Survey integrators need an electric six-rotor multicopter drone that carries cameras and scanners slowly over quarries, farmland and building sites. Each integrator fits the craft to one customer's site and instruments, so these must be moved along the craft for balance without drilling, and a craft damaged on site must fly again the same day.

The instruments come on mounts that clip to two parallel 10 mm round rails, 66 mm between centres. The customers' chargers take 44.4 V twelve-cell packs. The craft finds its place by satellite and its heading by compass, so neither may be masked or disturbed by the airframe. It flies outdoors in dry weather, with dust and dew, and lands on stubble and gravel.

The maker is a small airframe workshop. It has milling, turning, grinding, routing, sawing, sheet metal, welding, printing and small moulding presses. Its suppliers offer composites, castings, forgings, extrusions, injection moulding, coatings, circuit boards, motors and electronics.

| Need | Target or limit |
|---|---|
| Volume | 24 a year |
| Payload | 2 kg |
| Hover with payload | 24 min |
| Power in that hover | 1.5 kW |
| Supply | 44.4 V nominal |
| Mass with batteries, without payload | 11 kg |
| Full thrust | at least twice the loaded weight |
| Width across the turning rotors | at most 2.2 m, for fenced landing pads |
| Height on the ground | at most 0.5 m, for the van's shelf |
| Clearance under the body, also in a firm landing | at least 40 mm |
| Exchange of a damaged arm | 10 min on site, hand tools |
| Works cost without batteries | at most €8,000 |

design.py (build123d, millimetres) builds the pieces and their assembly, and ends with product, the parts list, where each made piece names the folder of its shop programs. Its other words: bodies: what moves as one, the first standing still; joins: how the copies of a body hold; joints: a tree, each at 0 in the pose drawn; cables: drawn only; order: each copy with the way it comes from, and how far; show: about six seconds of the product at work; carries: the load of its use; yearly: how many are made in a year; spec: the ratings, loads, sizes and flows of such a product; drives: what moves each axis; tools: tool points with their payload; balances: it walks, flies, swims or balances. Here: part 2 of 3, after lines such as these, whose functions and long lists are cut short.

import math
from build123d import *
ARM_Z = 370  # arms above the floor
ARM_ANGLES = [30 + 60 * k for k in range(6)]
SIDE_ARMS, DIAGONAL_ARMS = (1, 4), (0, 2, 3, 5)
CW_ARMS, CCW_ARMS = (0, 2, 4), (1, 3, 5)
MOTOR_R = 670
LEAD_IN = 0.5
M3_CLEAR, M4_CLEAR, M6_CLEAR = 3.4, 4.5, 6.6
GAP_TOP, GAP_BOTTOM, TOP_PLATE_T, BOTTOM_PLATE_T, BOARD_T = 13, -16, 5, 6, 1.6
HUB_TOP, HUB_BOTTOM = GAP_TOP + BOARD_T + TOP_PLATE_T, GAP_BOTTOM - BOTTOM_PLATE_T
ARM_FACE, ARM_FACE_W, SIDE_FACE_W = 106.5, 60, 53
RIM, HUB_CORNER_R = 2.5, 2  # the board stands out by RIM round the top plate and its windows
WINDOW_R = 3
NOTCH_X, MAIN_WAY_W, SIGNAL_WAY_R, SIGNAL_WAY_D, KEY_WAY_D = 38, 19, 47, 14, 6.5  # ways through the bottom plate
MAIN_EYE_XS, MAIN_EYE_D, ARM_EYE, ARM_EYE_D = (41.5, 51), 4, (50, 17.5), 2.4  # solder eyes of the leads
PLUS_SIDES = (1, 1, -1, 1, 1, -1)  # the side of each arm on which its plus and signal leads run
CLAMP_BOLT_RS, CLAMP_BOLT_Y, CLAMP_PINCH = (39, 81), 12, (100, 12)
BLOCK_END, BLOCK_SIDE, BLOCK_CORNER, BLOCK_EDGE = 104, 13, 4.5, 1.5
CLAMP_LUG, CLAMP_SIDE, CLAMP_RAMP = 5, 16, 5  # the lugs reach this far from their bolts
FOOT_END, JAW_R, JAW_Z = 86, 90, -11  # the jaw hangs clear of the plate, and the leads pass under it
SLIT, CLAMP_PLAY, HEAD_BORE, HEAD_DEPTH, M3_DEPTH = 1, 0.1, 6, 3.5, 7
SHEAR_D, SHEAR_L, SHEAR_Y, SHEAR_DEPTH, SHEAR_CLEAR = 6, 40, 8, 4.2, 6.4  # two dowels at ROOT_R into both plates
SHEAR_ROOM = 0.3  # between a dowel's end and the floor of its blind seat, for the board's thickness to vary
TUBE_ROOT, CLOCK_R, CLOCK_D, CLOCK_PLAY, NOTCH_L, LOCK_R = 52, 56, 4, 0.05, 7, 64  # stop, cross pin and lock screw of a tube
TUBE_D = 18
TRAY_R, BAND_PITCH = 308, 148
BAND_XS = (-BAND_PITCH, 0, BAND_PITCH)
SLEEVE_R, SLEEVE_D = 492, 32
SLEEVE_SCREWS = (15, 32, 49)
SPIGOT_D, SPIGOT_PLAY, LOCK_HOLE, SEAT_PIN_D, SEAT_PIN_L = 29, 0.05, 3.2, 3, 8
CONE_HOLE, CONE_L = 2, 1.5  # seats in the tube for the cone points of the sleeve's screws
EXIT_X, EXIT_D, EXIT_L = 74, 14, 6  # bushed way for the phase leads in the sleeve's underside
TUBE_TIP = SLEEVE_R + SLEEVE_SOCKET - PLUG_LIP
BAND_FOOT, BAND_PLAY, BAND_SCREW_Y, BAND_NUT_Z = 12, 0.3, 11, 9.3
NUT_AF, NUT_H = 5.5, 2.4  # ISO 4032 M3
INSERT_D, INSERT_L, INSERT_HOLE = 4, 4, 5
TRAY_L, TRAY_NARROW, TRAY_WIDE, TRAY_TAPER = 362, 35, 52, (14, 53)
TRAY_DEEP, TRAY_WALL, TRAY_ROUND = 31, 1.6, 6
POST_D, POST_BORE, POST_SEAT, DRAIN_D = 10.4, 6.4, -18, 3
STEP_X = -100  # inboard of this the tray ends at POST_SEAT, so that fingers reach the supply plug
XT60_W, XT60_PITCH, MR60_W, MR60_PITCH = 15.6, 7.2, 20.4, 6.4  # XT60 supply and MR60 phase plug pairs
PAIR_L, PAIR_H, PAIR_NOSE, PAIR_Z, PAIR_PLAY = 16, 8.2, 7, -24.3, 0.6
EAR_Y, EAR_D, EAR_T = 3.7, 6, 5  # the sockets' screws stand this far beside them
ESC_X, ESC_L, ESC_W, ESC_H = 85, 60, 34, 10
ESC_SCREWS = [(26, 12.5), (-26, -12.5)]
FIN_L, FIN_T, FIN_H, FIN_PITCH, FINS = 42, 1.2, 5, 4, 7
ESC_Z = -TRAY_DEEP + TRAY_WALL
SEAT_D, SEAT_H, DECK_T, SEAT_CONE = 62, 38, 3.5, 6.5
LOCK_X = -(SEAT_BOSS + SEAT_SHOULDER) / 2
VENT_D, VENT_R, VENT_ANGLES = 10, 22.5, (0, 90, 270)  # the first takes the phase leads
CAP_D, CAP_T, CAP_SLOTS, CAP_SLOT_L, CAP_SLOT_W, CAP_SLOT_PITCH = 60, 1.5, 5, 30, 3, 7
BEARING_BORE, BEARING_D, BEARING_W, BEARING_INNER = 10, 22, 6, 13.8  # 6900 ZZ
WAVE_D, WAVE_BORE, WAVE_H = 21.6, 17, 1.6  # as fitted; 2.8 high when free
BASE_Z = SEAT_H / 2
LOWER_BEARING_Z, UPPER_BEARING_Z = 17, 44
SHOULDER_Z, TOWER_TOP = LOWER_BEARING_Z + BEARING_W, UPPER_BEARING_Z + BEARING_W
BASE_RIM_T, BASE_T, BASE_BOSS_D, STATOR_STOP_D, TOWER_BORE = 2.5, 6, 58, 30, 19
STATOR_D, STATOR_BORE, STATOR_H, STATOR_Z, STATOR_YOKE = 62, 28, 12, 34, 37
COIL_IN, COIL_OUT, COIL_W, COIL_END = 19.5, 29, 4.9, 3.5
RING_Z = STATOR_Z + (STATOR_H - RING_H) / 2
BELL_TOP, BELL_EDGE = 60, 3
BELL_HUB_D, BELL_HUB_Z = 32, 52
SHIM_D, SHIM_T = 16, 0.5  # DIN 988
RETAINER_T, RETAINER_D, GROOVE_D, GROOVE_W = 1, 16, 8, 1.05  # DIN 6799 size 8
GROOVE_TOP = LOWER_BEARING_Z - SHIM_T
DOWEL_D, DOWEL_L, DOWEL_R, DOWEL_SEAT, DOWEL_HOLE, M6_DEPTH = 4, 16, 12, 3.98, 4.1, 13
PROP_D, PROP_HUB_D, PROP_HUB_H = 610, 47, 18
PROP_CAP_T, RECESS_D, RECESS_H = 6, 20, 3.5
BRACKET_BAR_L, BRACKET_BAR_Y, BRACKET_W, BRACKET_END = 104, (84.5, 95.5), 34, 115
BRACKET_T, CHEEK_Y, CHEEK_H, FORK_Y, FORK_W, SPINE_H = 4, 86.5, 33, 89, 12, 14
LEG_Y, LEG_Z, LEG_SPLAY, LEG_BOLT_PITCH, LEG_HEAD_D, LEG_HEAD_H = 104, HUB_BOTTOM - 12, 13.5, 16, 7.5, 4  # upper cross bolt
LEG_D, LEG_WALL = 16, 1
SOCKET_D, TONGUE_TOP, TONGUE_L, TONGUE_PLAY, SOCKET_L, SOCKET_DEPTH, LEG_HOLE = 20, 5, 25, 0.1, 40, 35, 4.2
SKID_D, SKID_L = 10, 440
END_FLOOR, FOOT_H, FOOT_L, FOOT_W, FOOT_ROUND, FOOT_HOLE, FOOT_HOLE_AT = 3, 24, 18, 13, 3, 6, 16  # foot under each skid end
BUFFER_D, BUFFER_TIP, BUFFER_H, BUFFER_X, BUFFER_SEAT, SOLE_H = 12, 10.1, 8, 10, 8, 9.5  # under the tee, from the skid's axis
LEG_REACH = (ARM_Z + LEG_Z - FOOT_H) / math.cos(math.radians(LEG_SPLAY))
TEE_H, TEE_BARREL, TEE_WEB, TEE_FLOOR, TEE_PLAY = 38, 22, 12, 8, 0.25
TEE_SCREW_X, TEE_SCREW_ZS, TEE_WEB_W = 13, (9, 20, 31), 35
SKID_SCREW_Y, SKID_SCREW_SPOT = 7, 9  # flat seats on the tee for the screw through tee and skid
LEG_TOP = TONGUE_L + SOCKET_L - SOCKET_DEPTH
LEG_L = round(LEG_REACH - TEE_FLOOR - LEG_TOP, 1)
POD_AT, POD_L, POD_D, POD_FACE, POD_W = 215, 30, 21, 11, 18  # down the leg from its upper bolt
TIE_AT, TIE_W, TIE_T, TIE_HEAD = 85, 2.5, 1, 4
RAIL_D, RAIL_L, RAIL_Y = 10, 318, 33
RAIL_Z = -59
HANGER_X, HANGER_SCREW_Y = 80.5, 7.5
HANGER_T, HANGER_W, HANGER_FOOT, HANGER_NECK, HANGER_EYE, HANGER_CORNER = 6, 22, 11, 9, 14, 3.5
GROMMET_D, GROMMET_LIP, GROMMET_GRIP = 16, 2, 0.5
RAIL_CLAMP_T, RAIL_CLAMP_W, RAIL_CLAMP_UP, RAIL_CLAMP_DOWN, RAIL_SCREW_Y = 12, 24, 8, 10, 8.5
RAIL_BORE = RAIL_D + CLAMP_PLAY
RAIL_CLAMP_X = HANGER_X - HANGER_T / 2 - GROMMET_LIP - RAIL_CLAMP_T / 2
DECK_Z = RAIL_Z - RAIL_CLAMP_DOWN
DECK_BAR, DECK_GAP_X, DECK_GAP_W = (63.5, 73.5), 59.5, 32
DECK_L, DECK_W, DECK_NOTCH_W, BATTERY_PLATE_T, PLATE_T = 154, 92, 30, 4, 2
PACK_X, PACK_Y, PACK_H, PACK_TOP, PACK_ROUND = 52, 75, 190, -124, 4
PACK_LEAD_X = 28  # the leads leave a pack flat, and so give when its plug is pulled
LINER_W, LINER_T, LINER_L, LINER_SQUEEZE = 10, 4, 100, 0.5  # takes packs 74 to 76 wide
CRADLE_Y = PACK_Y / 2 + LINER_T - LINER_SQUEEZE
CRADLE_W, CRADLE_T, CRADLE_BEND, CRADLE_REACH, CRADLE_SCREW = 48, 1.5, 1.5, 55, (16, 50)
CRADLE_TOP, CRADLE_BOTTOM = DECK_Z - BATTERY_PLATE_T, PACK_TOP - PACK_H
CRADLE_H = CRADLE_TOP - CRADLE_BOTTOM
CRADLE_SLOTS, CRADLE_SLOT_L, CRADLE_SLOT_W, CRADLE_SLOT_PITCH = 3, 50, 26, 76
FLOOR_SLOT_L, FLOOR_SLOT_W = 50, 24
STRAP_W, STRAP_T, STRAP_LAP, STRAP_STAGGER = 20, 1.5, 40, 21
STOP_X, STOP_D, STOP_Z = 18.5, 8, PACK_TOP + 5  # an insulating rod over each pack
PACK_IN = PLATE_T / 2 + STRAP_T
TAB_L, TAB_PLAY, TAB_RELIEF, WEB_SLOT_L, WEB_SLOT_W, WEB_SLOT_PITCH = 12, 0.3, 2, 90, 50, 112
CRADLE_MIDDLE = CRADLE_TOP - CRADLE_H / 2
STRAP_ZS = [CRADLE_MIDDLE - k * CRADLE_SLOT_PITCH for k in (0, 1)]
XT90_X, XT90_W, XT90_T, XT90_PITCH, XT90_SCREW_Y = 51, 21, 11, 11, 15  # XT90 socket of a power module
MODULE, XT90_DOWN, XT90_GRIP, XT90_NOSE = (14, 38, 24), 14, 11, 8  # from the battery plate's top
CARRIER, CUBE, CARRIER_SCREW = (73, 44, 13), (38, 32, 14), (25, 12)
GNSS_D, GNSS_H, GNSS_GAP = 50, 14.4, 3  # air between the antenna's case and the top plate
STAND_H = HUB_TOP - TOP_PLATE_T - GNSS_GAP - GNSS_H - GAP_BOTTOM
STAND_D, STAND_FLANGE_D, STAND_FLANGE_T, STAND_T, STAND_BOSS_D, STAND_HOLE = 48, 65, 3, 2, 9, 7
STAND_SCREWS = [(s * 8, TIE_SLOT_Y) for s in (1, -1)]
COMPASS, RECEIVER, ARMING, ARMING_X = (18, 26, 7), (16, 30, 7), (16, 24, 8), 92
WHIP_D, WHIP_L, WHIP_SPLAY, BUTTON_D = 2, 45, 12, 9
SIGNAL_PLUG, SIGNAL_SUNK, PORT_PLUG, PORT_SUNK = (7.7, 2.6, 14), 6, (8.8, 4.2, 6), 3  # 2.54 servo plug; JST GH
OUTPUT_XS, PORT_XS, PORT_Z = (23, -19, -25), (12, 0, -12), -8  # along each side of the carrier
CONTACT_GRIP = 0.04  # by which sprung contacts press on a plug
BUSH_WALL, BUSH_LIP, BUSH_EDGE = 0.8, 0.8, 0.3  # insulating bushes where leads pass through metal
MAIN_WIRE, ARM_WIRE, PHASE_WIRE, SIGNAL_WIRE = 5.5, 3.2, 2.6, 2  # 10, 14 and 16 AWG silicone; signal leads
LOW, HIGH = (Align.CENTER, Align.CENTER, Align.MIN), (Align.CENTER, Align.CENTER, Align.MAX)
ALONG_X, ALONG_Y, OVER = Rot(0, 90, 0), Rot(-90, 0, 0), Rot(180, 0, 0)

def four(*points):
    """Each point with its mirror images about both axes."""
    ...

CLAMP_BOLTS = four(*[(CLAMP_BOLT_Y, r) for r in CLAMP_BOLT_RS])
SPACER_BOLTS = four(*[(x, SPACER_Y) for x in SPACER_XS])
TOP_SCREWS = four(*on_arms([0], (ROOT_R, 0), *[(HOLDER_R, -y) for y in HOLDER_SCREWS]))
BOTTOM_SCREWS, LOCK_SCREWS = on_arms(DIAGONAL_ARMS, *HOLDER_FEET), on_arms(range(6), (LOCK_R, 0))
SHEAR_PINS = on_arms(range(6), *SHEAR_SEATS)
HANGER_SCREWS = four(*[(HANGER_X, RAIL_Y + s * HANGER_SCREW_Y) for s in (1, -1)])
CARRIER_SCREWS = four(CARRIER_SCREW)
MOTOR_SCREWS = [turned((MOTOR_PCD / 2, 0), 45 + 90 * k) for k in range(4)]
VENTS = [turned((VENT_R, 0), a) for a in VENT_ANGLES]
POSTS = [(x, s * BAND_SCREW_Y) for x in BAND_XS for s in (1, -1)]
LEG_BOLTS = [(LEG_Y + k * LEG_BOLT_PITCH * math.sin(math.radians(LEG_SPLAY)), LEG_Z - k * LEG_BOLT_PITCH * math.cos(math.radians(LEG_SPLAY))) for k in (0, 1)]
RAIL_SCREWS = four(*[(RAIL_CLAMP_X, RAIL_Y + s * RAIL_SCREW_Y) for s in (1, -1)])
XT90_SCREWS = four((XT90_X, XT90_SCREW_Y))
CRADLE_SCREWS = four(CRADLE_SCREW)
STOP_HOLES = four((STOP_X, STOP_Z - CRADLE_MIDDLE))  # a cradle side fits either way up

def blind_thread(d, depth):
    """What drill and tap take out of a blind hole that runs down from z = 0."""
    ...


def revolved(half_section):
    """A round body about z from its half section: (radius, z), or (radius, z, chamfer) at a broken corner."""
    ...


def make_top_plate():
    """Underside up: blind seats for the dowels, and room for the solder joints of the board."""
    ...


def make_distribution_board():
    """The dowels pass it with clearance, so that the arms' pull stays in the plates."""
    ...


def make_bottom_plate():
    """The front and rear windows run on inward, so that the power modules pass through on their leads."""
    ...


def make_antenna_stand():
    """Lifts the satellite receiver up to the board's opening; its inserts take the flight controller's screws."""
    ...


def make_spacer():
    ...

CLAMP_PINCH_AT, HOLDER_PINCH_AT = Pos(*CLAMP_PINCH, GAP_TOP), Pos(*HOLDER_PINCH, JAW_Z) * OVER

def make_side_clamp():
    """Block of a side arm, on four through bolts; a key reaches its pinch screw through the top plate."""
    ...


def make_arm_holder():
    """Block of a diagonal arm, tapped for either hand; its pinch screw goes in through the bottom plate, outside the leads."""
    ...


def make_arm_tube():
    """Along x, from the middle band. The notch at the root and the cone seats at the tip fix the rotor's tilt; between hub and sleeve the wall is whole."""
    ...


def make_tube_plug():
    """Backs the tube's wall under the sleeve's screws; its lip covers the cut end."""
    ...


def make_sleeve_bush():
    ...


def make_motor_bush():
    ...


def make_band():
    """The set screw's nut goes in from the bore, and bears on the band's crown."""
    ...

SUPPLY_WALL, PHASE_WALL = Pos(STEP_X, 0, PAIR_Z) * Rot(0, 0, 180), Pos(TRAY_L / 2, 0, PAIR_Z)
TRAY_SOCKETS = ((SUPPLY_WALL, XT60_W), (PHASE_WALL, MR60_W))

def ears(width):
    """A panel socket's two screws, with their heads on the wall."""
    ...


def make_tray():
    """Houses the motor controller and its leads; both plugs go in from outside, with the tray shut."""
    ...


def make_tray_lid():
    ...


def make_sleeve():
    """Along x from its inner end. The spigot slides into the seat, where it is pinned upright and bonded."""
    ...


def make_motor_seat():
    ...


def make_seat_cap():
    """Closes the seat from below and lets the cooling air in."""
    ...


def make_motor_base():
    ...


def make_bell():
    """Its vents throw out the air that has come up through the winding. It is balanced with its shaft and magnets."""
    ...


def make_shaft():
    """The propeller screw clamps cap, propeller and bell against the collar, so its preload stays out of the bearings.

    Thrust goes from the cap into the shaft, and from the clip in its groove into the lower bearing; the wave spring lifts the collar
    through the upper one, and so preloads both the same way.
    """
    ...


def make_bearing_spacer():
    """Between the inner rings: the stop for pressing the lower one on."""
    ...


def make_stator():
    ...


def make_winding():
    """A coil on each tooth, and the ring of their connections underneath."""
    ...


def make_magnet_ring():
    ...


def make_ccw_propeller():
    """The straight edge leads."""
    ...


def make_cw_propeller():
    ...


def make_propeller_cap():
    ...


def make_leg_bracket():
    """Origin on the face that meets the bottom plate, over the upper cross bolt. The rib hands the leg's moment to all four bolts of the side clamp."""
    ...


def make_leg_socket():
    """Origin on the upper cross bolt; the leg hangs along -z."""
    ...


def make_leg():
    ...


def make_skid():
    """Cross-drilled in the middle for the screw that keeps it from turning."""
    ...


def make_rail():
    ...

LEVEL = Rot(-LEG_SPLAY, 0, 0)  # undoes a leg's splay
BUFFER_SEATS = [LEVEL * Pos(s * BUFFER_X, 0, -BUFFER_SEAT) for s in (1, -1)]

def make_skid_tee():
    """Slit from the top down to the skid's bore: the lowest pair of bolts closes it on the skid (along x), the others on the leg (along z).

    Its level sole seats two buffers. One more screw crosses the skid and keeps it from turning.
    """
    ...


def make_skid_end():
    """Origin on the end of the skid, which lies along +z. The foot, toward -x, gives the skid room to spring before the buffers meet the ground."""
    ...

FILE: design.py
def make_leg_pod():
    """Bonded low on a leg, far from the power leads; its outer face takes the compass or the radio receiver."""
    with BuildPart() as pod:
        with BuildSketch():
            Circle(POD_D / 2)
            Rectangle(POD_W, POD_FACE, align=(Align.CENTER, Align.MIN))
        extrude(amount=POD_L / 2, both=True)
        with Locations(*[Rot(a, 0, 0) * Pos(0, 0, POD_L / 2) for a in (0, 180)]):
            CounterSinkHole((LEG_D + TEE_PLAY) / 2, (LEG_D + TEE_PLAY) / 2 + LEAD_IN, counter_sink_angle=90)
    return pod.part


# ---------------------------------------------------------------- Rails and battery cradle
HANGER_DROP = HUB_BOTTOM - RAIL_Z


def hanger_sketch():
    with BuildSketch() as section:
        Circle(HANGER_W / 2)
        Rectangle(HANGER_NECK, HANGER_DROP, align=(Align.CENTER, Align.MIN))
        with Locations((0, HANGER_DROP)):
            Rectangle(HANGER_W, HANGER_FOOT, align=(Align.CENTER, Align.MAX))
        fillet([v for v in section.vertices() if abs(v.X) < HANGER_NECK / 2 + 0.1], HANGER_CORNER)
    return section.sketch


def make_rail_hanger():
    with BuildPart() as hanger:
        extrude(Plane.YZ * hanger_sketch(), HANGER_T / 2, both=True)
        Cylinder(HANGER_EYE / 2, HANGER_T, rotation=(0, 90, 0), mode=Mode.SUBTRACT)
        chamfer(hanger.edges().filter_by(GeomType.CIRCLE).filter_by(lambda e: abs(e.radius - HANGER_EYE / 2) < 0.01), LEAD_IN)
        with Locations([(0, s * HANGER_SCREW_Y, HANGER_DROP) for s in (1, -1)]):
            add(blind_thread(3, M3_DEPTH), mode=Mode.SUBTRACT)
    return hanger.part


def rail_clamp_sketch():
    with BuildSketch() as section:
        with Locations((0, (RAIL_CLAMP_UP - RAIL_CLAMP_DOWN) / 2)):
            RectangleRounded(RAIL_CLAMP_W, RAIL_CLAMP_UP + RAIL_CLAMP_DOWN, BLOCK_EDGE)
    return section.sketch


def make_rail_clamp():
    """The outer screw of the battery plate also draws the slit shut."""
    with BuildPart() as clamp:
        extrude(Plane.YZ * rail_clamp_sketch(), RAIL_CLAMP_T / 2, both=True)
        Cylinder(RAIL_BORE / 2, RAIL_CLAMP_T, rotation=(0, 90, 0), mode=Mode.SUBTRACT)
        chamfer(clamp.edges().filter_by(GeomType.CIRCLE).group_by(SortBy.RADIUS)[-1], LEAD_IN)
        Box(RAIL_CLAMP_T, RAIL_CLAMP_W, SLIT, align=(Align.CENTER, Align.MIN, Align.CENTER), mode=Mode.SUBTRACT)
        with Locations((0, RAIL_SCREW_Y)):
            Cylinder(M3_CLEAR / 2, RAIL_CLAMP_DOWN, align=HIGH, mode=Mode.SUBTRACT)
            Hole(3 / 2)
        with Locations(Pos(0, -RAIL_SCREW_Y, -RAIL_CLAMP_DOWN) * Rot(180, 0, 0)):
            add(blind_thread(3, M3_DEPTH), mode=Mode.SUBTRACT)
    return clamp.part


def make_battery_plate():
    with BuildPart() as plate:
        with BuildSketch() as plan:
            Rectangle(DECK_L, DECK_W)
            Rectangle(CRADLE_W, 2 * CRADLE_REACH)
            with PolarLocations(0, 2):
                flare = DECK_L / 2 - DECK_BAR[1]
                Polygon((DECK_BAR[1], -DECK_NOTCH_W / 2), (DECK_L / 2, -DECK_NOTCH_W / 2 - flare), (DECK_L / 2, DECK_NOTCH_W / 2 + flare),
                        (DECK_BAR[1], DECK_NOTCH_W / 2), align=None, mode=Mode.SUBTRACT)
            fillet(plan.vertices(), WINDOW_R)
        extrude(amount=BATTERY_PLATE_T)
        with BuildSketch():  # opening for the power module's socket, with a gap beside it
            with PolarLocations(XT90_X + 2, 2):
                RectangleRounded(XT90_T + 5, XT90_W + 1, HUB_CORNER_R)
            with PolarLocations((DECK_GAP_X + DECK_BAR[0]) / 2, 2):
                SlotOverall(DECK_GAP_W, DECK_BAR[0] - DECK_GAP_X, rotation=90)
        extrude(amount=BATTERY_PLATE_T, mode=Mode.SUBTRACT)
        with Locations(RAIL_SCREWS + XT90_SCREWS + CRADLE_SCREWS):
            Hole(M3_CLEAR / 2)
    return plate.part


def make_cradle_side():
    """A channel whose back, in y = 0, faces the batteries; both flanges point outward."""
    flange = CRADLE_REACH - CRADLE_Y
    with BuildPart() as side:
        with BuildSketch(Plane.YZ) as section:
            Rectangle(flange, CRADLE_H, align=(Align.MIN, Align.CENTER))
            fillet(section.vertices().group_by(Axis.X)[0], CRADLE_BEND + CRADLE_T)
            with Locations((CRADLE_T + flange, 0)):
                RectangleRounded(2 * flange, CRADLE_H - 2 * CRADLE_T, CRADLE_BEND, mode=Mode.SUBTRACT)
        extrude(amount=CRADLE_W / 2, both=True)
        fillet(side.edges().filter_by(Axis.Z).group_by(Axis.Y)[-1], WINDOW_R)
        with BuildSketch(Plane.XZ):
            with GridLocations(0, CRADLE_SLOT_PITCH, 1, CRADLE_SLOTS):
                SlotOverall(CRADLE_SLOT_L, CRADLE_SLOT_W, rotation=90)
            with GridLocations(0, CRADLE_SLOT_PITCH, 1, CRADLE_SLOTS - 1):
                Rectangle(PLATE_T + TAB_PLAY, TAB_L + TAB_PLAY)
            with Locations(STOP_HOLES):
                Circle(M3_CLEAR / 2)
        extrude(amount=-CRADLE_T, mode=Mode.SUBTRACT)
        with Locations([(s * CRADLE_SCREW[0], CRADLE_SCREW[1] - CRADLE_Y) for s in (1, -1)]):
            Hole(M3_CLEAR / 2)
    return side.part


def make_cradle_web():
    """Stands between the packs, tabbed and bonded into both sides, and keeps the cradle from swaying."""
    with BuildPart() as web:
        with BuildSketch():
            RectangleRounded(CRADLE_H - 2 * TAB_PLAY, 2 * CRADLE_Y, HUB_CORNER_R)
            with GridLocations(CRADLE_SLOT_PITCH, 0, CRADLE_SLOTS - 1, 1):
                Rectangle(TAB_L, 2 * (CRADLE_Y + CRADLE_T))
                with GridLocations(TAB_L + 2 * TAB_RELIEF, 2 * CRADLE_Y, 2, 2):
                    Circle(TAB_RELIEF, mode=Mode.SUBTRACT)
            with GridLocations(WEB_SLOT_PITCH, 0, 2, 1):
                SlotOverall(WEB_SLOT_L, WEB_SLOT_W, mode=Mode.SUBTRACT)
        extrude(amount=PLATE_T)
    return web.part


def make_stop_rod():
    """Between the cradle's sides, over a pack, which it keeps from rising."""
    with BuildPart() as rod:
        Cylinder(STOP_D / 2, 2 * CRADLE_Y)
        chamfer(rod.edges().filter_by(GeomType.CIRCLE), BUSH_EDGE)
        with Locations(*[Rot(a, 0, 0) * Pos(0, 0, CRADLE_Y) for a in (0, 180)]):
            add(blind_thread(3, M3_DEPTH + 1), mode=Mode.SUBTRACT)
    return rod.part


def make_cradle_floor():
    with BuildPart() as floor:
        with BuildSketch() as plan:
            Rectangle(2 * (PACK_IN + PACK_X), PACK_Y)
            Rectangle(CRADLE_W, 2 * CRADLE_REACH)
            fillet(plan.vertices(), WINDOW_R)
            with GridLocations(PACK_X, 0, 2, 1):
                SlotOverall(FLOOR_SLOT_L, FLOOR_SLOT_W, rotation=90, mode=Mode.SUBTRACT)
        extrude(amount=PLATE_T)
        with Locations(CRADLE_SCREWS):
            Hole(M3_CLEAR / 2)
    return floor.part


# ---------------------------------------------------------------- Bought units
def block(size, radius=1, align=LOW):
    with BuildPart() as body:
        Box(*size, align=align)
        fillet(body.edges().filter_by(Axis.Z), radius)
    return body.part


def make_battery():
    with BuildPart() as pack:
        Box(PACK_X, PACK_Y, PACK_H, align=HIGH)
        fillet(pack.edges(), PACK_ROUND)
    return pack.part


def make_cradle_liner():
    with BuildPart() as liner:
        Box(LINER_W, LINER_T, LINER_L)
    return liner.part


def make_strap():
    """Round one pack, through the slots of both cradle sides and behind the web; it closes on the pack's outer face."""
    inner, outer, web = -PLATE_T / 2, PACK_IN + PACK_X, CRADLE_Y + CRADLE_T
    half = [(inner, -web), (CRADLE_W / 2, -web), (outer - 2 * PACK_ROUND, -PACK_Y / 2), (outer, -PACK_Y / 2)]
    with BuildSketch() as loop:
        Polygon(half + [(x, -y) for x, y in reversed(half)], align=None)
        fillet(loop.vertices().group_by(Axis.X)[0], CRADLE_T)
        fillet(loop.vertices().group_by(Axis.X)[-1], PACK_ROUND)
    with BuildPart() as strap:
        with BuildSketch():
            offset(loop.sketch, STRAP_T, kind=Kind.INTERSECTION)
            with Locations((outer + STRAP_T, 0)):
                Rectangle(2 * STRAP_T, STRAP_LAP)
            add(loop.sketch, mode=Mode.SUBTRACT)
        extrude(amount=STRAP_W / 2, both=True)
    return strap.part


def keyed(width, thick):
    """Section of a plug: two corners are cut, so that it goes in one way only."""
    with BuildSketch() as section:
        Rectangle(width, thick)
        chamfer(section.vertices().group_by(Axis.X)[0], thick / 4)
    return section.sketch


def panel_socket(width):
    """Origin on the outer face of the wall, with the nose along x; its flange lies behind the wall."""
    with BuildPart() as socket:
        Box(PAIR_L + TRAY_WALL, width, PAIR_H, align=(Align.MAX, Align.CENTER, Align.CENTER))
        with BuildSketch(Plane.YZ.offset(-TRAY_WALL)):
            SlotCenterToCenter(width + 2 * EAR_Y, EAR_D)
        extrude(amount=-EAR_T)
        extrude(Plane.YZ * keyed(width - 2, PAIR_H - 2), PAIR_NOSE)
        with Locations(ears(width)):
            Hole(3 / 2)
    return socket.part


def line_plug(width):
    with BuildPart() as plug:
        extrude(Plane.YZ * keyed(width, PAIR_H), PAIR_L)
        extrude(Plane.YZ * keyed(width - 2, PAIR_H - 2), PAIR_NOSE, mode=Mode.SUBTRACT)
    return plug.part


def make_arm_socket():
    return panel_socket(XT60_W)


def make_arm_plug():
    return line_plug(XT60_W)


def make_phase_socket():
    return panel_socket(MR60_W)


def make_phase_plug():
    return line_plug(MR60_W)


def make_power_module():
    """Stands on the battery plate, with its socket pointing down through it."""
    with BuildPart() as module:
        add(block(MODULE, 2))
        add(block((XT90_T, XT90_W, XT90_DOWN), 2, HIGH))
        with BuildSketch(Plane.XY.offset(-XT90_DOWN)):
            add(keyed(XT90_W - 2 - CONTACT_GRIP, XT90_T - 2 - CONTACT_GRIP), rotation=90)
        extrude(amount=XT90_NOSE, mode=Mode.SUBTRACT)
        with GridLocations(0, 2 * XT90_SCREW_Y, 1, 2):
            Cylinder(3 / 2, M3_DEPTH, align=LOW, mode=Mode.SUBTRACT)
    return module.part


def make_battery_plug():
    with BuildPart() as plug:
        add(block((XT90_T, XT90_W, XT90_GRIP), 2, HIGH))
        with BuildSketch():
            add(keyed(XT90_W - 2, XT90_T - 2), rotation=90)
        extrude(amount=XT90_NOSE)
    return plug.part


def small_plug(size, sunk, less=0):
    """Origin on the mouth of its socket."""
    with BuildPart() as plug:
        extrude(Plane.XY.offset(-sunk) * keyed(size[0] - less, size[1] - less), size[2])
    return plug.part


def make_signal_plug():
    return small_plug(SIGNAL_PLUG, SIGNAL_SUNK)


def make_port_plug():
    return small_plug(PORT_PLUG, PORT_SUNK)


def make_motor_controller():
    with BuildPart() as controller:
        add(block((ESC_L, ESC_W, ESC_H), 2))
        with GridLocations(0, FIN_PITCH, 1, FINS):
            Box(FIN_L, FIN_T, FIN_H, align=HIGH)
        with Locations(ESC_SCREWS):
            Cylinder(3 / 2, M3_DEPTH, align=LOW, mode=Mode.SUBTRACT)
    return controller.part


def carrier_sockets(xs):
    return [Rot(0, 0, a) * Pos(x, CARRIER[1] / 2, PORT_Z) * ALONG_Y for a in (0, 180) for x in xs]


OUTPUTS = [socket * Rot(0, 0, 90) for socket in carrier_sockets(OUTPUT_XS)]
PORTS = dict(zip(("power 1", "compass", "satellite", "power 2", "radio", "arming"), carrier_sockets(PORT_XS)))


def make_flight_controller():
    """Hangs from z = 0, with its sockets in both long sides; its sensors are damped inside."""
    with BuildPart() as controller:
        add(block(CARRIER, 2, HIGH))
        with Locations((0, 0, -CARRIER[2])):
            add(block(CUBE, 2, HIGH))
        chamfer(controller.edges().group_by(Axis.Z)[0], 1)
        with Locations(OUTPUTS):
            add(small_plug(SIGNAL_PLUG, SIGNAL_SUNK, CONTACT_GRIP), mode=Mode.SUBTRACT)
        with Locations(*PORTS.values()):
            add(small_plug(PORT_PLUG, PORT_SUNK, CONTACT_GRIP), mode=Mode.SUBTRACT)
        with Locations(CARRIER_SCREWS):
            Hole(M3_CLEAR / 2)
    return controller.part


def make_satellite_receiver():
    return revolved([(0, 0), (GNSS_D / 2, 0), (GNSS_D / 2, GNSS_H, 2), (0, GNSS_H)])


def make_compass():
    return block(COMPASS, 2, HIGH)


def make_radio_receiver():
    with BuildPart() as receiver:
        add(block(RECEIVER, 2, HIGH))
        with Locations(*[Pos(s * RECEIVER[0] / 4, RECEIVER[1] / 3, -RECEIVER[2] / 2) * Rot(0, -s * WHIP_SPLAY, 0) for s in (1, -1)]):
            Cylinder(WHIP_D / 2, WHIP_L, align=HIGH)
    return receiver.part


def make_arming_switch():
    with BuildPart() as switch:
        add(block(ARMING, 2, HIGH))
        Cylinder(BUTTON_D / 2, ARMING[2] + 2, align=HIGH)
    return switch.part


def make_buffer():
    return revolved([(0, 0), (0, -BUFFER_H), (BUFFER_TIP / 2, -BUFFER_H), (BUFFER_D / 2, 0)])


def make_cable_tie():
    """Round a leg and the lead on its inner side."""
    with BuildSketch() as bundle:
        Circle(LEG_D / 2)
        with Locations((0, -(LEG_D + SIGNAL_WIRE) / 2)):
            Circle(SIGNAL_WIRE / 2)
        make_hull()
    with BuildPart() as tie:
        with BuildSketch():
            offset(bundle.sketch, TIE_T)
            with Locations((0, (LEG_D + TIE_HEAD) / 2)):
                Rectangle(TIE_HEAD, TIE_HEAD - TIE_T)
            add(bundle.sketch, mode=Mode.SUBTRACT)
        extrude(amount=TIE_W / 2, both=True)
    return tie.part


def make_grommet():
    with BuildPart() as grommet:
        Cylinder(HANGER_EYE / 2, HANGER_T)
        with Locations([(0, 0, s * (HANGER_T + GROMMET_LIP) / 2) for s in (1, -1)]):
            Cylinder(GROMMET_D / 2, GROMMET_LIP)
        ends = grommet.edges().group_by(Axis.Z)
        fillet(ends[0] + ends[-1], GROMMET_LIP / 2)
        Hole((RAIL_D - GROMMET_GRIP) / 2)
    return grommet.part


# ---------------------------------------------------------------- Standard parts
def ring(bore, d, height):
    with BuildPart() as body:
        Cylinder(d / 2, height, align=LOW)
        Hole(bore / 2)
    return body.part


def key_socket(across, top, depth):
    with BuildPart() as socket:
        with BuildSketch(Plane.XY.offset(top)):
            RegularPolygon(across / 2, 6, major_radius=False)
        extrude(amount=-depth)
    return socket.part


def cap_screw(d, length):
    head, key = {3: (5.5, 2.5), 4: (7, 3)}[d]
    with BuildPart() as screw:
        add(revolved([(0, -length), (d / 2, -length, 0.12 * d), (d / 2, 0), (head / 2, 0), (head / 2, d, 0.08 * d), (0, d)]))
        add(key_socket(key, d, 0.55 * d), mode=Mode.SUBTRACT)
    return screw.part


def button_screw(d, length):
    head, height, key = {3: (5.7, 1.65, 2), 6: (10.5, 3.3, 4)}[d]
    with BuildPart() as screw:
        add(revolved([(0, -length), (d / 2, -length, 0.12 * d), (d / 2, 0), (head / 2, 0), (head / 2, 0.15 * height),
                      (0.38 * head, 0.7 * height), (0.24 * head, height), (0, height)]))
        add(key_socket(key, height, 0.6 * height), mode=Mode.SUBTRACT)
    return screw.part


def set_screw(d, length, point):
    with BuildPart() as screw:
        add(revolved([(0, -length), (d / 2, -length, point), (d / 2, 0), (0, 0)]))
        add(key_socket(d / 2, 0, 0.4 * length), mode=Mode.SUBTRACT)
    return screw.part


def make_nut():
    with BuildPart() as nut:
        with BuildSketch():
            RegularPolygon(NUT_AF / 2, 6, major_radius=False)
        extrude(amount=NUT_H)
        Hole(3 / 2)
    return nut.part


def make_lock_nut():
    with BuildPart() as nut:
        add(make_nut())
        add(ring(3, 5, 4))
    return nut.part


def make_insert():
    with BuildPart() as insert:
        Cylinder(INSERT_D / 2, INSERT_L, align=HIGH)
        Hole(3 / 2)
    return insert.part


def dowel(d, length):
    with BuildPart() as pin:
        Cylinder(d / 2, length, align=LOW)
        chamfer(pin.edges().filter_by(GeomType.CIRCLE), 0.1 * d)
    return pin.part


def make_outer_ring():
    shield, race, bore = 0.3, 9.2, BEARING_INNER / 2 + 0.1
    return revolved([(bore, shield), (race, shield), (race, 0), (BEARING_D / 2, 0), (BEARING_D / 2, BEARING_W), (race, BEARING_W),
                     (race, BEARING_W - shield), (bore, BEARING_W - shield)])


def make_retainer():
    with BuildPart() as clip:
        add(ring(GROOVE_D, RETAINER_D, RETAINER_T))
        Box(RETAINER_D, GROOVE_D - 1, RETAINER_T, align=(Align.MIN, Align.CENTER, Align.MIN), mode=Mode.SUBTRACT)
    return clip.part


# ---------------------------------------------------------------- Places
HUB = Pos(0, 0, ARM_Z)
ARMS = [HUB * Rot(0, 0, a) for a in ARM_ANGLES]
TRAYS = [arm * Pos(TRAY_R, 0, 0) for arm in ARMS]
BANDS = [tray * Pos(x, 0, 0) for tray in TRAYS for x in BAND_XS]
MOTORS = [arm * Pos(MOTOR_R, 0, 0) for arm in ARMS]
SIDES = [HUB * Rot(0, 0, a) for a in (0, 180)]
LEGS = [side * Pos(0, LEG_Y, LEG_Z) * Rot(LEG_SPLAY, 0, 0) for side in SIDES]
PODS = [leg * Pos(0, 0, -POD_AT) for leg in LEGS]
TEES = [leg * Pos(0, 0, -LEG_REACH) for leg in LEGS]
TEE_SCREWS = [tee * Pos(s * TEE_SCREW_X, 0, z) for tee in TEES for z in TEE_SCREW_ZS for s in (1, -1)]
HANGERS = [HUB * Pos(x, y, RAIL_Z) for x, y in four((HANGER_X, RAIL_Y))]
STOPS = [HUB * Pos(s * STOP_X, 0, STOP_Z) * ALONG_Y for s in (1, -1)]
CONTROLLER, ON_POD = HUB * Pos(0, 0, HUB_BOTTOM), Pos(0, POD_FACE, 0) * Rot(90, 0, 0)


def over(points, z):
    return [HUB * Pos(x, y, z) for x, y in points]


def under(points, z):
    return [place * OVER for place in over(points, z)]


if __name__ == "__main__":
    side_clamp, arm_holder, spacer, arm_tube, tube_plug = make_side_clamp(), make_arm_holder(), make_spacer(), make_arm_tube(), make_tube_plug()
    band, tray, tray_lid, motor_controller = make_band(), make_tray(), make_tray_lid(), make_motor_controller()
    arm_socket, arm_plug, phase_socket, phase_plug = make_arm_socket(), make_arm_plug(), make_phase_socket(), make_phase_plug()
    sleeve, motor_seat, seat_cap, motor_base = make_sleeve(), make_motor_seat(), make_seat_cap(), make_motor_base()
    stator, winding, magnet_ring, bell, shaft = make_stator(), make_winding(), make_magnet_ring(), make_bell(), make_shaft()
    outer_ring, inner_ring, bearing_spacer = make_outer_ring(), ring(BEARING_BORE, BEARING_INNER, BEARING_W), make_bearing_spacer()
    shim, retainer, wave_spring = ring(BEARING_BORE + 0.1, SHIM_D, SHIM_T), make_retainer(), ring(WAVE_BORE, WAVE_D, WAVE_H)
    drive_dowel, shear_pin, clock_pin, seat_pin = dowel(DOWEL_D, DOWEL_L), dowel(SHEAR_D, SHEAR_L), dowel(CLOCK_D, 2 * BLOCK_SIDE), dowel(SEAT_PIN_D, SEAT_PIN_L)
    cw_propeller, ccw_propeller, propeller_cap = make_cw_propeller(), make_ccw_propeller(), make_propeller_cap()
    leg_bracket, leg_socket, leg, skid_tee, skid, skid_end = make_leg_bracket(), make_leg_socket(), make_leg(), make_skid_tee(), make_skid(), make_skid_end()
    buffer, leg_pod, cable_tie = make_buffer(), make_leg_pod(), make_cable_tie()
    rail, rail_hanger, grommet, rail_clamp = make_rail(), make_rail_hanger(), make_grommet(), make_rail_clamp()
    cradle_side, stop_rod, battery, strap, liner = make_cradle_side(), make_stop_rod(), make_battery(), make_strap(), make_cradle_liner()
    power_module, battery_plug, signal_plug, port_plug = make_power_module(), make_battery_plug(), make_signal_plug(), make_port_plug()
    sleeve_bush, motor_bush, nut, lock_nut, insert = make_sleeve_bush(), make_motor_bush(), make_nut(), make_lock_nut(), make_insert()
    button_6, button_8, button_10, button_12, button_16, button_20, button_25 = [button_screw(3, n) for n in (6, 8, 10, 12, 16, 20, 25)]
    cap_14, cap_16, cap_55, motor_screw, leg_bolt = *[cap_screw(3, n) for n in (14, 16, 55)], cap_screw(4, 10), cap_screw(4, 30)
    band_screw, sleeve_screw, propeller_screw = set_screw(3, 5, 0.36), set_screw(4, 8, CONE_L), button_screw(6, 16)
    prop_top = BELL_TOP + PROP_HUB_H

    assembly = Compound(children=[
        HUB * Pos(0, 0, HUB_BOTTOM) * make_bottom_plate(),  # Bottom plate-1
        HUB * Pos(0, 0, GAP_TOP + BOARD_T) * OVER * make_distribution_board(),  # Distribution board-1
        HUB * Pos(0, 0, HUB_TOP) * OVER * make_top_plate(),  # Top plate-1
        *[ARMS[k] * side_clamp for k in SIDE_ARMS],  # Side clamp
        *[ARMS[k] * arm_holder for k in DIAGONAL_ARMS],  # Arm holder
        *[place * shear_pin for place in under(SHEAR_PINS, GAP_TOP + BOARD_T + SHEAR_DEPTH - SHEAR_ROOM)],  # Shear dowel
        *[arm * Pos(CLOCK_R, -BLOCK_SIDE, 0) * ALONG_Y * clock_pin for arm in ARMS],  # Cross pin
        *[arm * (CLAMP_PINCH_AT if k in SIDE_ARMS else HOLDER_PINCH_AT) * Pos(0, 0, -HEAD_DEPTH) * cap_16 for k, arm in enumerate(ARMS)],  # Pinch screw
        *[place * button_16 for place in under(LOCK_SCREWS, HUB_BOTTOM)],  # Arm screw
        *[place * spacer for place in over(SPACER_BOLTS, GAP_BOTTOM)],  # Spacer
        *[place * cap_55 for place in over(CLAMP_BOLTS, HUB_TOP)],  # Clamp bolt
        *[place * cap_55 for place in over(SPACER_BOLTS, HUB_TOP)],  # Spacer bolt
        *[place * lock_nut for place in under(CLAMP_BOLTS + SPACER_BOLTS, HUB_BOTTOM - BRACKET_T)],  # Hub nut
        *[place * button_12 for place in over(TOP_SCREWS, HUB_TOP)],  # Top screw
        *[place * button_12 for place in under(BOTTOM_SCREWS, HUB_BOTTOM)],  # Bottom screw
        *[place * arm_tube for place in TRAYS],  # Arm tube
        *[arm * Pos(TUBE_TIP, 0, 0) * Rot(0, -90, 0) * tube_plug for arm in ARMS],  # Tube plug
        *[place * band for place in BANDS],  # Band
        *[place * Pos(0, 0, BAND_NUT_Z) * nut for place in BANDS],  # Band nut
        *[place * Pos(0, 0, TUBE_D / 2 + 5) * band_screw for place in BANDS],  # Band screw
        *[place * Pos(x, y, -BAND_FOOT) * OVER * insert for place in TRAYS for x, y in POSTS],  # Tray insert
        *[place * Pos(x, y, POST_SEAT) * OVER * button_10 for place in TRAYS for x, y in POSTS],  # Tray screw
        *[place * tray for place in TRAYS],  # Tray
        *[place * tray_lid for place in TRAYS],  # Tray lid
        *[place * Pos(ESC_X, 0, ESC_Z) * motor_controller for place in TRAYS],  # Motor controller
        *[place * Pos(ESC_X + x, y, -TRAY_DEEP) * OVER * button_6 for place in TRAYS for x, y in ESC_SCREWS],  # Controller screw

        *[place * SUPPLY_WALL * arm_socket for place in TRAYS],  # Arm socket
        *[place * SUPPLY_WALL * arm_plug for place in TRAYS],  # Arm plug
        *[place * PHASE_WALL * phase_socket for place in TRAYS],  # Phase socket
        *[place * PHASE_WALL * phase_plug for place in TRAYS],  # Phase plug
        *[place * wall * ear * button_6 for place in TRAYS for wall, width in TRAY_SOCKETS for ear in ears(width)],  # Socket screw
        *[arm * Pos(SLEEVE_R, 0, 0) * sleeve for arm in ARMS],  # Sleeve
        *[arm * Pos(SLEEVE_R + x, 0, TUBE_D / 2 - CONE_L + 8) * sleeve_screw for arm in ARMS for x in SLEEVE_SCREWS],  # Sleeve screw
        *[arm * Pos(SLEEVE_R + EXIT_X, 0, -SLEEVE_D / 2) * OVER * sleeve_bush for arm in ARMS],  # Sleeve bush
        *[place * motor_seat for place in MOTORS],  # Motor seat
        *[place * Pos(LOCK_X, 0, BASE_Z - SEAT_PIN_L) * seat_pin for place in MOTORS],  # Seat pin
        *[place * Pos(0, 0, -SEAT_H / 2) * seat_cap for place in MOTORS],  # Seat cap
        *[place * Pos(LOCK_X, 0, -SEAT_H / 2 - CAP_T) * OVER * button_8 for place in MOTORS],  # Lock screw
        *[place * Pos(x, y, BASE_Z - DECK_T) * OVER * motor_screw for place in MOTORS for x, y in MOTOR_SCREWS],  # Motor screw
        *[place * motor_base for place in MOTORS],  # Motor base
        *[place * Pos(*VENTS[0], BASE_Z + BASE_T) * motor_bush for place in MOTORS],  # Motor bush
        *[place * Pos(0, 0, z) * outer_ring for z in (LOWER_BEARING_Z, UPPER_BEARING_Z) for place in MOTORS],  # Bearing outer ring
        *[place * Pos(0, 0, z) * inner_ring for z in (LOWER_BEARING_Z, UPPER_BEARING_Z) for place in MOTORS],  # Bearing inner ring
        *[place * Pos(0, 0, SHOULDER_Z) * bearing_spacer for place in MOTORS],  # Bearing spacer
        *[place * Pos(0, 0, UPPER_BEARING_Z - WAVE_H) * wave_spring for place in MOTORS],  # Wave spring
        *[place * Pos(0, 0, STATOR_Z) * stator for place in MOTORS],  # Stator
        *[place * Pos(0, 0, STATOR_Z) * winding for place in MOTORS],  # Winding
        *[place * Pos(0, 0, RING_Z) * magnet_ring for place in MOTORS],  # Magnet ring
        *[place * bell for place in MOTORS],  # Bell
        *[place * shaft for place in MOTORS],  # Shaft
        *[place * Pos(0, 0, GROOVE_TOP) * shim for place in MOTORS],  # Shim
        *[place * Pos(0, 0, GROOVE_TOP - RETAINER_T) * retainer for place in MOTORS],  # Retaining clip
        *[place * Pos(0, s * DOWEL_R, BELL_HUB_Z) * drive_dowel for place in MOTORS for s in (1, -1)],  # Drive dowel
        *[MOTORS[k] * Pos(0, 0, BELL_TOP) * cw_propeller for k in CW_ARMS],  # Clockwise propeller
        *[MOTORS[k] * Pos(0, 0, BELL_TOP) * ccw_propeller for k in CCW_ARMS],  # Anticlockwise propeller
        *[place * Pos(0, 0, prop_top) * propeller_cap for place in MOTORS],  # Propeller cap
        *[place * Pos(0, 0, prop_top + PROP_CAP_T - RECESS_H) * propeller_screw for place in MOTORS],  # Propeller screw
        *[side * Pos(0, LEG_Y, HUB_BOTTOM) * leg_bracket for side in SIDES],  # Leg bracket
        *[place * leg_socket for place in LEGS],  # Leg socket
        *[side * Pos(BRACKET_W / 2 - LEG_HEAD_H, y, z) * ALONG_X * leg_bolt for side in SIDES for y, z in LEG_BOLTS],  # Leg bolt
        *[place * Pos(0, 0, -LEG_TOP - LEG_L / 2) * leg for place in LEGS],  # Leg
        *[place * leg_pod for place in PODS],  # Leg pod
        *[place * Pos(0, 0, -TIE_AT) * cable_tie for place in LEGS],  # Cable tie
        *[place * skid_tee for place in TEES],  # Skid tee
        *[place * seat * buffer for place in TEES for seat in BUFFER_SEATS],  # Buffer
        *[place * Pos(0, TEE_WEB / 2, 0) * ALONG_Y * cap_16 for place in TEE_SCREWS],  # Tee screw
        *[place * Pos(0, -TEE_WEB / 2, 0) * Rot(90, 0, 0) * lock_nut for place in TEE_SCREWS],  # Tee nut
        *[place * Pos(0, SKID_SCREW_Y, 0) * ALONG_Y * button_20 for place in TEES],  # Skid screw
        *[place * Pos(0, -SKID_SCREW_Y, 0) * Rot(90, 0, 0) * lock_nut for place in TEES],  # Skid nut
        *[place * ALONG_X * skid for place in TEES],  # Skid
        *[place * LEVEL * Rot(0, 0, a) * Pos(SKID_L / 2 - END_FLOOR, 0, 0) * Rot(0, -90, 0) * skid_end for place in TEES for a in (0, 180)],  # Skid end
        *[place * rail_hanger for place in HANGERS],  # Rail hanger
        *[place * ALONG_X * grommet for place in HANGERS],  # Grommet
        *[place * button_12 for place in over(HANGER_SCREWS, GAP_BOTTOM)],  # Hanger screw
        *[side * Pos(0, RAIL_Y, RAIL_Z) * ALONG_X * rail for side in SIDES],  # Rail
        *[HUB * Pos(x, y, RAIL_Z) * Rot(0, 0, 180 * (y < 0)) * rail_clamp for x, y in four((RAIL_CLAMP_X, RAIL_Y))],  # Rail clamp
        *[place * button_20 for place in under(RAIL_SCREWS[:4], CRADLE_TOP)],  # Rail pinch screw
        *[place * button_10 for place in under(RAIL_SCREWS[4:], CRADLE_TOP)],  # Rail clamp screw
        HUB * Pos(0, 0, CRADLE_TOP) * make_battery_plate(),  # Battery plate-1
        *[side * Pos(0, CRADLE_Y, CRADLE_MIDDLE) * cradle_side for side in SIDES],  # Cradle side
        HUB * Pos(-PLATE_T / 2, 0, CRADLE_MIDDLE) * ALONG_X * make_cradle_web(),  # Cradle web-1
        *[side * Pos(s * (CRADLE_W - LINER_W) / 2, CRADLE_Y - LINER_T / 2, PACK_TOP - PACK_H / 2) * liner for side in SIDES for s in (1, -1)],  # Cradle liner
        *[place * stop_rod for place in STOPS],  # Stop rod
        *[place * Rot(a, 0, 0) * Pos(0, 0, CRADLE_Y + CRADLE_T) * button_8 for a in (0, 180) for place in STOPS],  # Stop screw
        HUB * Pos(0, 0, CRADLE_BOTTOM - PLATE_T) * make_cradle_floor(),  # Cradle floor-1
        *[place * button_10 for place in over(CRADLE_SCREWS, DECK_Z)],  # Cradle screw
        *[place * button_8 for place in under(CRADLE_SCREWS, CRADLE_BOTTOM - PLATE_T)],  # Floor screw
        *[place * lock_nut for place in under(CRADLE_SCREWS, CRADLE_TOP - CRADLE_T) + over(CRADLE_SCREWS, CRADLE_BOTTOM + CRADLE_T)],  # Cradle nut
        *[side * Pos(PACK_IN + PACK_X / 2, 0, PACK_TOP) * battery for side in SIDES],  # Battery
        *[side * Pos(0, 0, z + s * STRAP_STAGGER / 2) * strap for side, s in zip(SIDES, (1, -1)) for z in STRAP_ZS],  # Strap
        *[side * Pos(XT90_X, 0, DECK_Z) * power_module for side in SIDES],  # Power module
        *[side * Pos(XT90_X, 0, DECK_Z - XT90_DOWN) * battery_plug for side in SIDES],  # Battery plug
        *[place * button_10 for place in under(XT90_SCREWS, CRADLE_TOP)],  # Module screw
        HUB * Pos(0, 0, GAP_BOTTOM) * make_antenna_stand(),  # Antenna stand-1
        *[place * insert for place in under(CARRIER_SCREWS, GAP_BOTTOM)],  # Stand insert
        *[place * cap_14 for place in over(STAND_SCREWS, GAP_BOTTOM + STAND_FLANGE_T)],  # Stand screw
        *[place * lock_nut for place in under(STAND_SCREWS, HUB_BOTTOM)],  # Stand nut
        HUB * Pos(0, 0, GAP_BOTTOM + STAND_H) * make_satellite_receiver(),  # Satellite receiver-1
        CONTROLLER * make_flight_controller(),  # Flight controller-1
        *[place * button_25 for place in under(CARRIER_SCREWS, HUB_BOTTOM - CARRIER[2])],  # Carrier screw
        *[CONTROLLER * socket * signal_plug for socket in OUTPUTS],  # Signal plug
        *[CONTROLLER * socket * port_plug for socket in PORTS.values()],  # Port plug
        PODS[0] * ON_POD * make_compass(),  # Compass-1
        PODS[1] * ON_POD * make_radio_receiver(),  # Radio receiver-1
        HUB * Pos(ARMING_X, 0, HUB_BOTTOM) * make_arming_switch(),  # Arming switch-1
    ])


# ---------------------------------------------------------------- Wiring
UP, DOWN, OUT, IN, LEFT, RIGHT = (0, 0, 1), (0, 0, -1), (1, 0, 0), (-1, 0, 0), (0, 1, 0), (0, -1, 0)
RED, BLACK, WHITE, BLUE = "red rubber", "black rubber", "white rubber", "blue rubber"
CLAMP_LEDGE, HOLDER_LEDGE = CLAMP_SIDE + ARM_WIRE / 2, BLOCK_SIDE + ARM_WIRE / 2  # the leads lie beside the blocks
DIVE = 55  # slope at which the phase leads pass the sleeve's bush
# Points that the flight controller's leads pass, on the +y side of the hub; those of the other side are turned half round
TO_ARMS = [[(23.5, 37, -26), (27, 40, -15), (34, 41, -11.5), (45, 46, -14.5)], [(-19, 36, -27.5), (-20.5, 42, -18), (-18.5, 50, -12), (-18.5, 62, -14)],
           [(-23.5, 39, -25.5), (-27.5, 42, -16.5), (-38, 42.5, -14), (-47, 45.5, -15)]]
TO_MODULE, TO_LEG = [(16, 34, -35), (24, 33, -43), (35, 20, -49)], [(0, 30, -32), (0, 37, -47), (0, 53, -51), (0, 87, -58)]
TO_ANTENNA, TO_SWITCH = [(-15, 32, -29.5), (-23, 36.5, -21.5), (-26, 35, -10)], [(-15, 33, -32), (-31, 36, -39), (-72, 27, -43), (-88, 22, -31)]


def world(place, point):
    return [round(v, 2) for v in (place * Pos(point)).position]


def heading(place, way):
    return [round(v, 3) for v in ((place * Pos(way)).position - place.position).normalized()]


def run(place, *points):
    return [["frame", world(place, at), heading(place, way)] for at, way in points]


def eased(first, place, points, last):
    """Two runs, joined through points at each of which the lead bends evenly."""
    at = [Vector(p) for p in (first[-1][1], *[world(place, p) for p in points], last[0][1])]
    ways = [(q - p).normalized() + (r - q).normalized() for p, q, r in zip(at, at[1:], at[2:])]
    return first + run(Pos(), *zip(at[1:], ways)) + last


def cable(d, finish, through):
    return {"d": d, "finish": finish, "through": through}


def to_tray(ledge, y, z, pole):
    """Along an arm's block, in under its jaw, and beneath the tube and the tray's shallow end to its pole of the supply plug."""
    near, far = TRAY_R - TRAY_L / 2, TRAY_R + STEP_X - PAIR_L
    return [((CLAMP_BOLT_RS[1] - 2 * CLAMP_LUG, ledge, z), OUT), ((FOOT_END, ledge, z), OUT), ((ARM_FACE + 2, y, z), OUT),
            ((near, y, POST_SEAT - 2.5), (1, 0, -0.3)), (((near + far) / 2, (y + pole) / 2, PAIR_Z + (y - pole) / 2), (far - near, 2 * (pole - y), 0)),
            ((far, pole, PAIR_Z), OUT)]


def arm_cables(k):
    arm, tray_at, plus, ledge = ARMS[k], TRAYS[k], PLUS_SIDES[k], CLAMP_LEDGE if k in SIDE_ARMS else HOLDER_LEDGE
    esc_in, esc_out, esc_z, behind = ESC_X - ESC_L / 2, ESC_X + ESC_L / 2, ESC_Z + ESC_H / 2, PAIR_L + TRAY_WALL
    leads, (eye_r, eye_y), level = [], ARM_EYE, JAW_Z - ARM_WIRE / 2
    for s, finish in ((1, RED), (-1, BLACK)):
        side, pole = s * plus, s * XT60_PITCH / 2
        leads.append(cable(ARM_WIRE, finish, run(arm, ((eye_r, side * eye_y, GAP_TOP), DOWN), ((eye_r, side * eye_y, level + 14), DOWN),
                                                 ((eye_r + 14, side * ledge, level), OUT), *to_tray(side * ledge, plus * pole, level, pole))))
        leads.append(cable(ARM_WIRE, finish, run(tray_at, ((STEP_X + behind, pole, PAIR_Z), OUT), ((esc_in, pole, esc_z), OUT))))
    output = run(CONTROLLER * OUTPUTS[k], ((0, 0, SIGNAL_PLUG[2] - SIGNAL_SUNK), UP))
    floor = run(arm, *to_tray(plus * (ledge + 0.6), 0, GAP_BOTTOM + SIGNAL_WIRE / 2, 0))
    leads.append(cable(SIGNAL_WIRE, WHITE, eased(output, SIDES[k // 3], TO_ARMS[k % 3], floor)))
    leads.append(cable(SIGNAL_WIRE, WHITE, run(tray_at, ((STEP_X + behind, 0, PAIR_Z), OUT), ((esc_in, 0, esc_z), OUT))))
    dive = (math.cos(math.radians(DIVE)), 0, math.sin(math.radians(DIVE)))
    for s, finish in ((1, RED), (0, BLUE), (-1, BLACK)):
        y, exit_r = s * PHASE_WIRE, SLEEVE_R + EXIT_X
        leads.append(cable(PHASE_WIRE, finish, run(tray_at, ((esc_out, y, esc_z), OUT), ((BAND_PITCH + 2, y, PAIR_Z), OUT), ((TRAY_L / 2 - behind, s * MR60_PITCH, PAIR_Z), OUT))))
        leads.append(cable(PHASE_WIRE, finish, run(arm, ((TRAY_R + TRAY_L / 2 + PAIR_L, s * MR60_PITCH, PAIR_Z), OUT), ((exit_r - 20, y, PAIR_Z), OUT),
                                                   ((exit_r, y, (EXIT_L - SLEEVE_D) / 2), dive), ((exit_r + 25, y, 0), OUT))
                           + run(MOTORS[k], ((VENT_R - 12, y, 0), OUT), ((VENT_R, y, 12), UP), ((VENT_R, y, STATOR_Z - COIL_END - 0.5), UP))))
    return leads


def from_port(name, side, points, last):
    return eased(run(CONTROLLER * PORTS[name], ((0, 0, PORT_PLUG[2] - PORT_SUNK), UP)), side, points, last)


def hub_cables():
    pole, module_top, plug_end = XT90_PITCH / 2, DECK_Z + MODULE[2], DECK_Z - XT90_DOWN - XT90_GRIP
    leads, skin = [], (LEG_D + SIGNAL_WIRE) / 2
    for n, side in enumerate(SIDES, 1):
        for s, finish, eye in zip((1, -1), (RED, BLACK), MAIN_EYE_XS):
            leads.append(cable(MAIN_WIRE, finish, run(side, ((PACK_LEAD_X, s * pole, PACK_TOP), (2, 0, 1)), ((XT90_X, s * pole, plug_end), UP))))
            leads.append(cable(MAIN_WIRE, finish, run(side, ((XT90_X, s * pole, module_top), UP), ((NOTCH_X + MAIN_WIRE, s * pole * 0.6, GAP_BOTTOM), UP), ((eye, 0, GAP_TOP), UP))))
        module = run(side, ((XT90_X - MODULE[0] / 2, MODULE[1] / 2 - 3, module_top - 5), OUT))
        leads.append(cable(SIGNAL_WIRE, RED, from_port(f"power {n}", side, TO_MODULE, module)))
    for name, side, leg, unit in zip(("compass", "radio"), SIDES, LEGS, (COMPASS, RECEIVER)):
        down_leg = run(leg, ((0, -SOCKET_D / 2 - 2, 15 - TONGUE_L - SOCKET_L), DOWN), ((0, -skin, -TIE_AT), DOWN),
                       ((-skin * 0.8, -skin * 0.8, -TIE_AT - 25), (-0.2, 0.2, -1)), ((-skin * 0.8, skin * 0.8, -TIE_AT - 70), (0.2, 0.2, -1)),
                       ((0, POD_FACE + unit[2] / 2, unit[1] / 2 - POD_AT), DOWN))
        leads.append(cable(SIGNAL_WIRE, BLACK, from_port(name, side, TO_LEG, down_leg)))
    antenna = run(HUB * Rot(0, 0, 120), ((GNSS_D / 2, 0, GAP_BOTTOM + STAND_H + GNSS_H / 2), IN))
    switch = run(HUB, ((ARMING_X, -ARMING[1] / 2, HUB_BOTTOM - ARMING[2] / 2), LEFT))
    return leads + [cable(SIGNAL_WIRE, BLACK, from_port("satellite", SIDES[0], TO_ANTENNA, antenna)),
                    cable(SIGNAL_WIRE, BLACK, from_port("arming", SIDES[1], TO_SWITCH, switch))]


# ---------------------------------------------------------------- Joins and order of assembly
def copies(name, count, k=0):
    """The k-th set of count copies of a piece."""
    return [f"{name}-{count * k + i + 1}" for i in range(count)]


def block_of(k):
    return f"Side clamp-{SIDE_ARMS.index(k) + 1}" if k in SIDE_ARMS else f"Arm holder-{DIAGONAL_ARMS.index(k) + 1}"


def propeller_of(k):
    return f"{'Clockwise' if k in CW_ARMS else 'Anticlockwise'} propeller-{k // 2 + 1}"


def rotor_body(k):
    n = k + 1
    names = ("Bell", "Shaft", "Magnet ring", "Bearing spacer", "Shim", "Retaining clip", "Propeller cap", "Propeller screw", "Bearing inner ring")
    return [*[f"{name}-{n}" for name in names], f"Bearing inner ring-{n + 6}", *copies("Drive dowel", 2, k), propeller_of(k)]


def arm_joins(k):
    n = k + 1
    pairs = [("Tube plug", "Arm tube", "glue"), ("Sleeve", "Motor seat", "glue"), ("Seat pin", "Motor seat", "press"), ("Sleeve bush", "Sleeve", "glue"),
             ("Stator", "Motor base", "glue"), ("Motor bush", "Motor base", "glue"), ("Bearing outer ring", "Motor base", "press"),
             ("Magnet ring", "Bell", "glue"), ("Shaft", "Bell", "press"), ("Retaining clip", "Shaft", "snap")]
    pairs.append(("Propeller screw", "Shaft", "glue"))  # thread locker, as on every screw in metal without a lock nut; it can be undone
    joins = [[f"{a}-{n}", f"{b}-{n}", how] for a, b, how in pairs]
    joins += [[f"Bearing inner ring-{bearing}", f"Shaft-{n}", "press"] for bearing in (n, n + 6)]
    joins += [[pin, f"Bell-{n}", "press"] for pin in copies("Drive dowel", 2, k)]
    joins += [[pin, block_of(k), "press"] for pin in [f"Cross pin-{n}", *copies("Shear dowel", 2, k)]]
    for b in range(3 * k, 3 * k + 3):
        joins += [[nut, f"Band-{b + 1}", "press"] for nut in copies("Tray insert", 2, b)]  # knurled, and melted in
    return joins + [[block_of(k), f"Arm tube-{n}", "clamp"]]


def frame_joins():
    # The small units are stuck on with double-sided tape, and their plugs hold by latches and contacts
    joins = [["Satellite receiver-1", "Antenna stand-1", "glue"], ["Arming switch-1", "Bottom plate-1", "glue"],
             ["Compass-1", "Leg pod-1", "glue"], ["Radio receiver-1", "Leg pod-2", "glue"]]
    joins += [[plug, "Flight controller-1", "press"] for plug in copies("Signal plug", 6) + copies("Port plug", 6)]
    joins += [[nut, "Antenna stand-1", "press"] for nut in copies("Stand insert", 4)]
    for k in (0, 1):
        n = k + 1
        joins += [[f"Leg-{n}", f"Leg socket-{n}", "glue"], [f"Leg pod-{n}", f"Leg-{n}", "glue"], [f"Cable tie-{n}", f"Leg-{n}", "tie"]]
        joins += [[end, f"Skid-{n}", "glue"] for end in copies("Skid end", 2, k)] + [[pad, f"Skid tee-{n}", "glue"] for pad in copies("Buffer", 2, k)]
        joins += [[f"Skid tee-{n}", tube, "clamp"] for tube in (f"Leg-{n}", f"Skid-{n}")]
        joins += [[strip, f"Cradle side-{n}", "glue"] for strip in ["Cradle web-1", *copies("Cradle liner", 2, k)]]
        # Each strap also runs behind the web, and so ties its pack to it
        joins += [[f"Battery-{n}", "Cradle floor-1", "rests"], *[[band, f"Battery-{n}", "tie"] for band in copies("Strap", 2, k)]]
        joins.append([f"Battery plug-{n}", f"Power module-{n}", "press"])
        for h in (2 * k + 1, 2 * k + 2):
            joins += [[f"Grommet-{h}", f"Rail hanger-{h}", "snap"], [f"Rail-{n}", f"Grommet-{h}", "press"], [f"Rail clamp-{h}", f"Rail-{n}", "clamp"]]
    return joins


def put(what, way=None, travel=30):
    step = {"put": [what] if isinstance(what, str) else what}
    return {**step, "from": list(way), "travel": travel} if way else step


def put_along(what, place, *moves):
    """Straight moves from its place outward, along the axes of place."""
    return {"put": [what], "path": [[round(v, 2) for v in (place * Pos(move)).position - place.position] for move in moves]}


def group(name, *steps):
    return {"group": name, "steps": list(steps)}


def power_unit_steps(k):
    """Each ring is pressed by a tube on that ring alone: the upper bearing onto the shaft, the lower into the base, and then onto the shaft up to the spacer."""
    n, inboard = k + 1, heading(ARMS[k], IN)
    lower, upper = ([f"Bearing outer ring-{b}", f"Bearing inner ring-{b}"] for b in (n, n + 6))
    return [group(f"rotor {n}", put(f"Bell-{n}"), put(f"Shaft-{n}", DOWN, 60), put(copies("Drive dowel", 2, k), UP), put(upper, DOWN, 45),
                  put(f"Bearing spacer-{n}", DOWN, 40), put(f"Magnet ring-{n}", DOWN, 45)),
            group(f"motor {n}", put(f"Motor base-{n}"), put(f"Motor bush-{n}", UP), put(lower, DOWN), put([f"Stator-{n}", f"Winding-{n}"], UP),
                  put(f"Wave spring-{n}", UP), put(f"@rotor {n}", UP, 45), put(f"Shim-{n}", DOWN), put(f"Retaining clip-{n}", inboard, 50)),
            group(f"power unit {n}", put(f"Motor seat-{n}"), put(f"Sleeve-{n}", inboard), put(f"Seat pin-{n}", UP), put(f"Sleeve bush-{n}", DOWN),
                  put(f"@motor {n}", UP), put(copies("Motor screw", 4, k), DOWN, 50), put(f"Seat cap-{n}", DOWN), put(f"Lock screw-{n}", DOWN))]
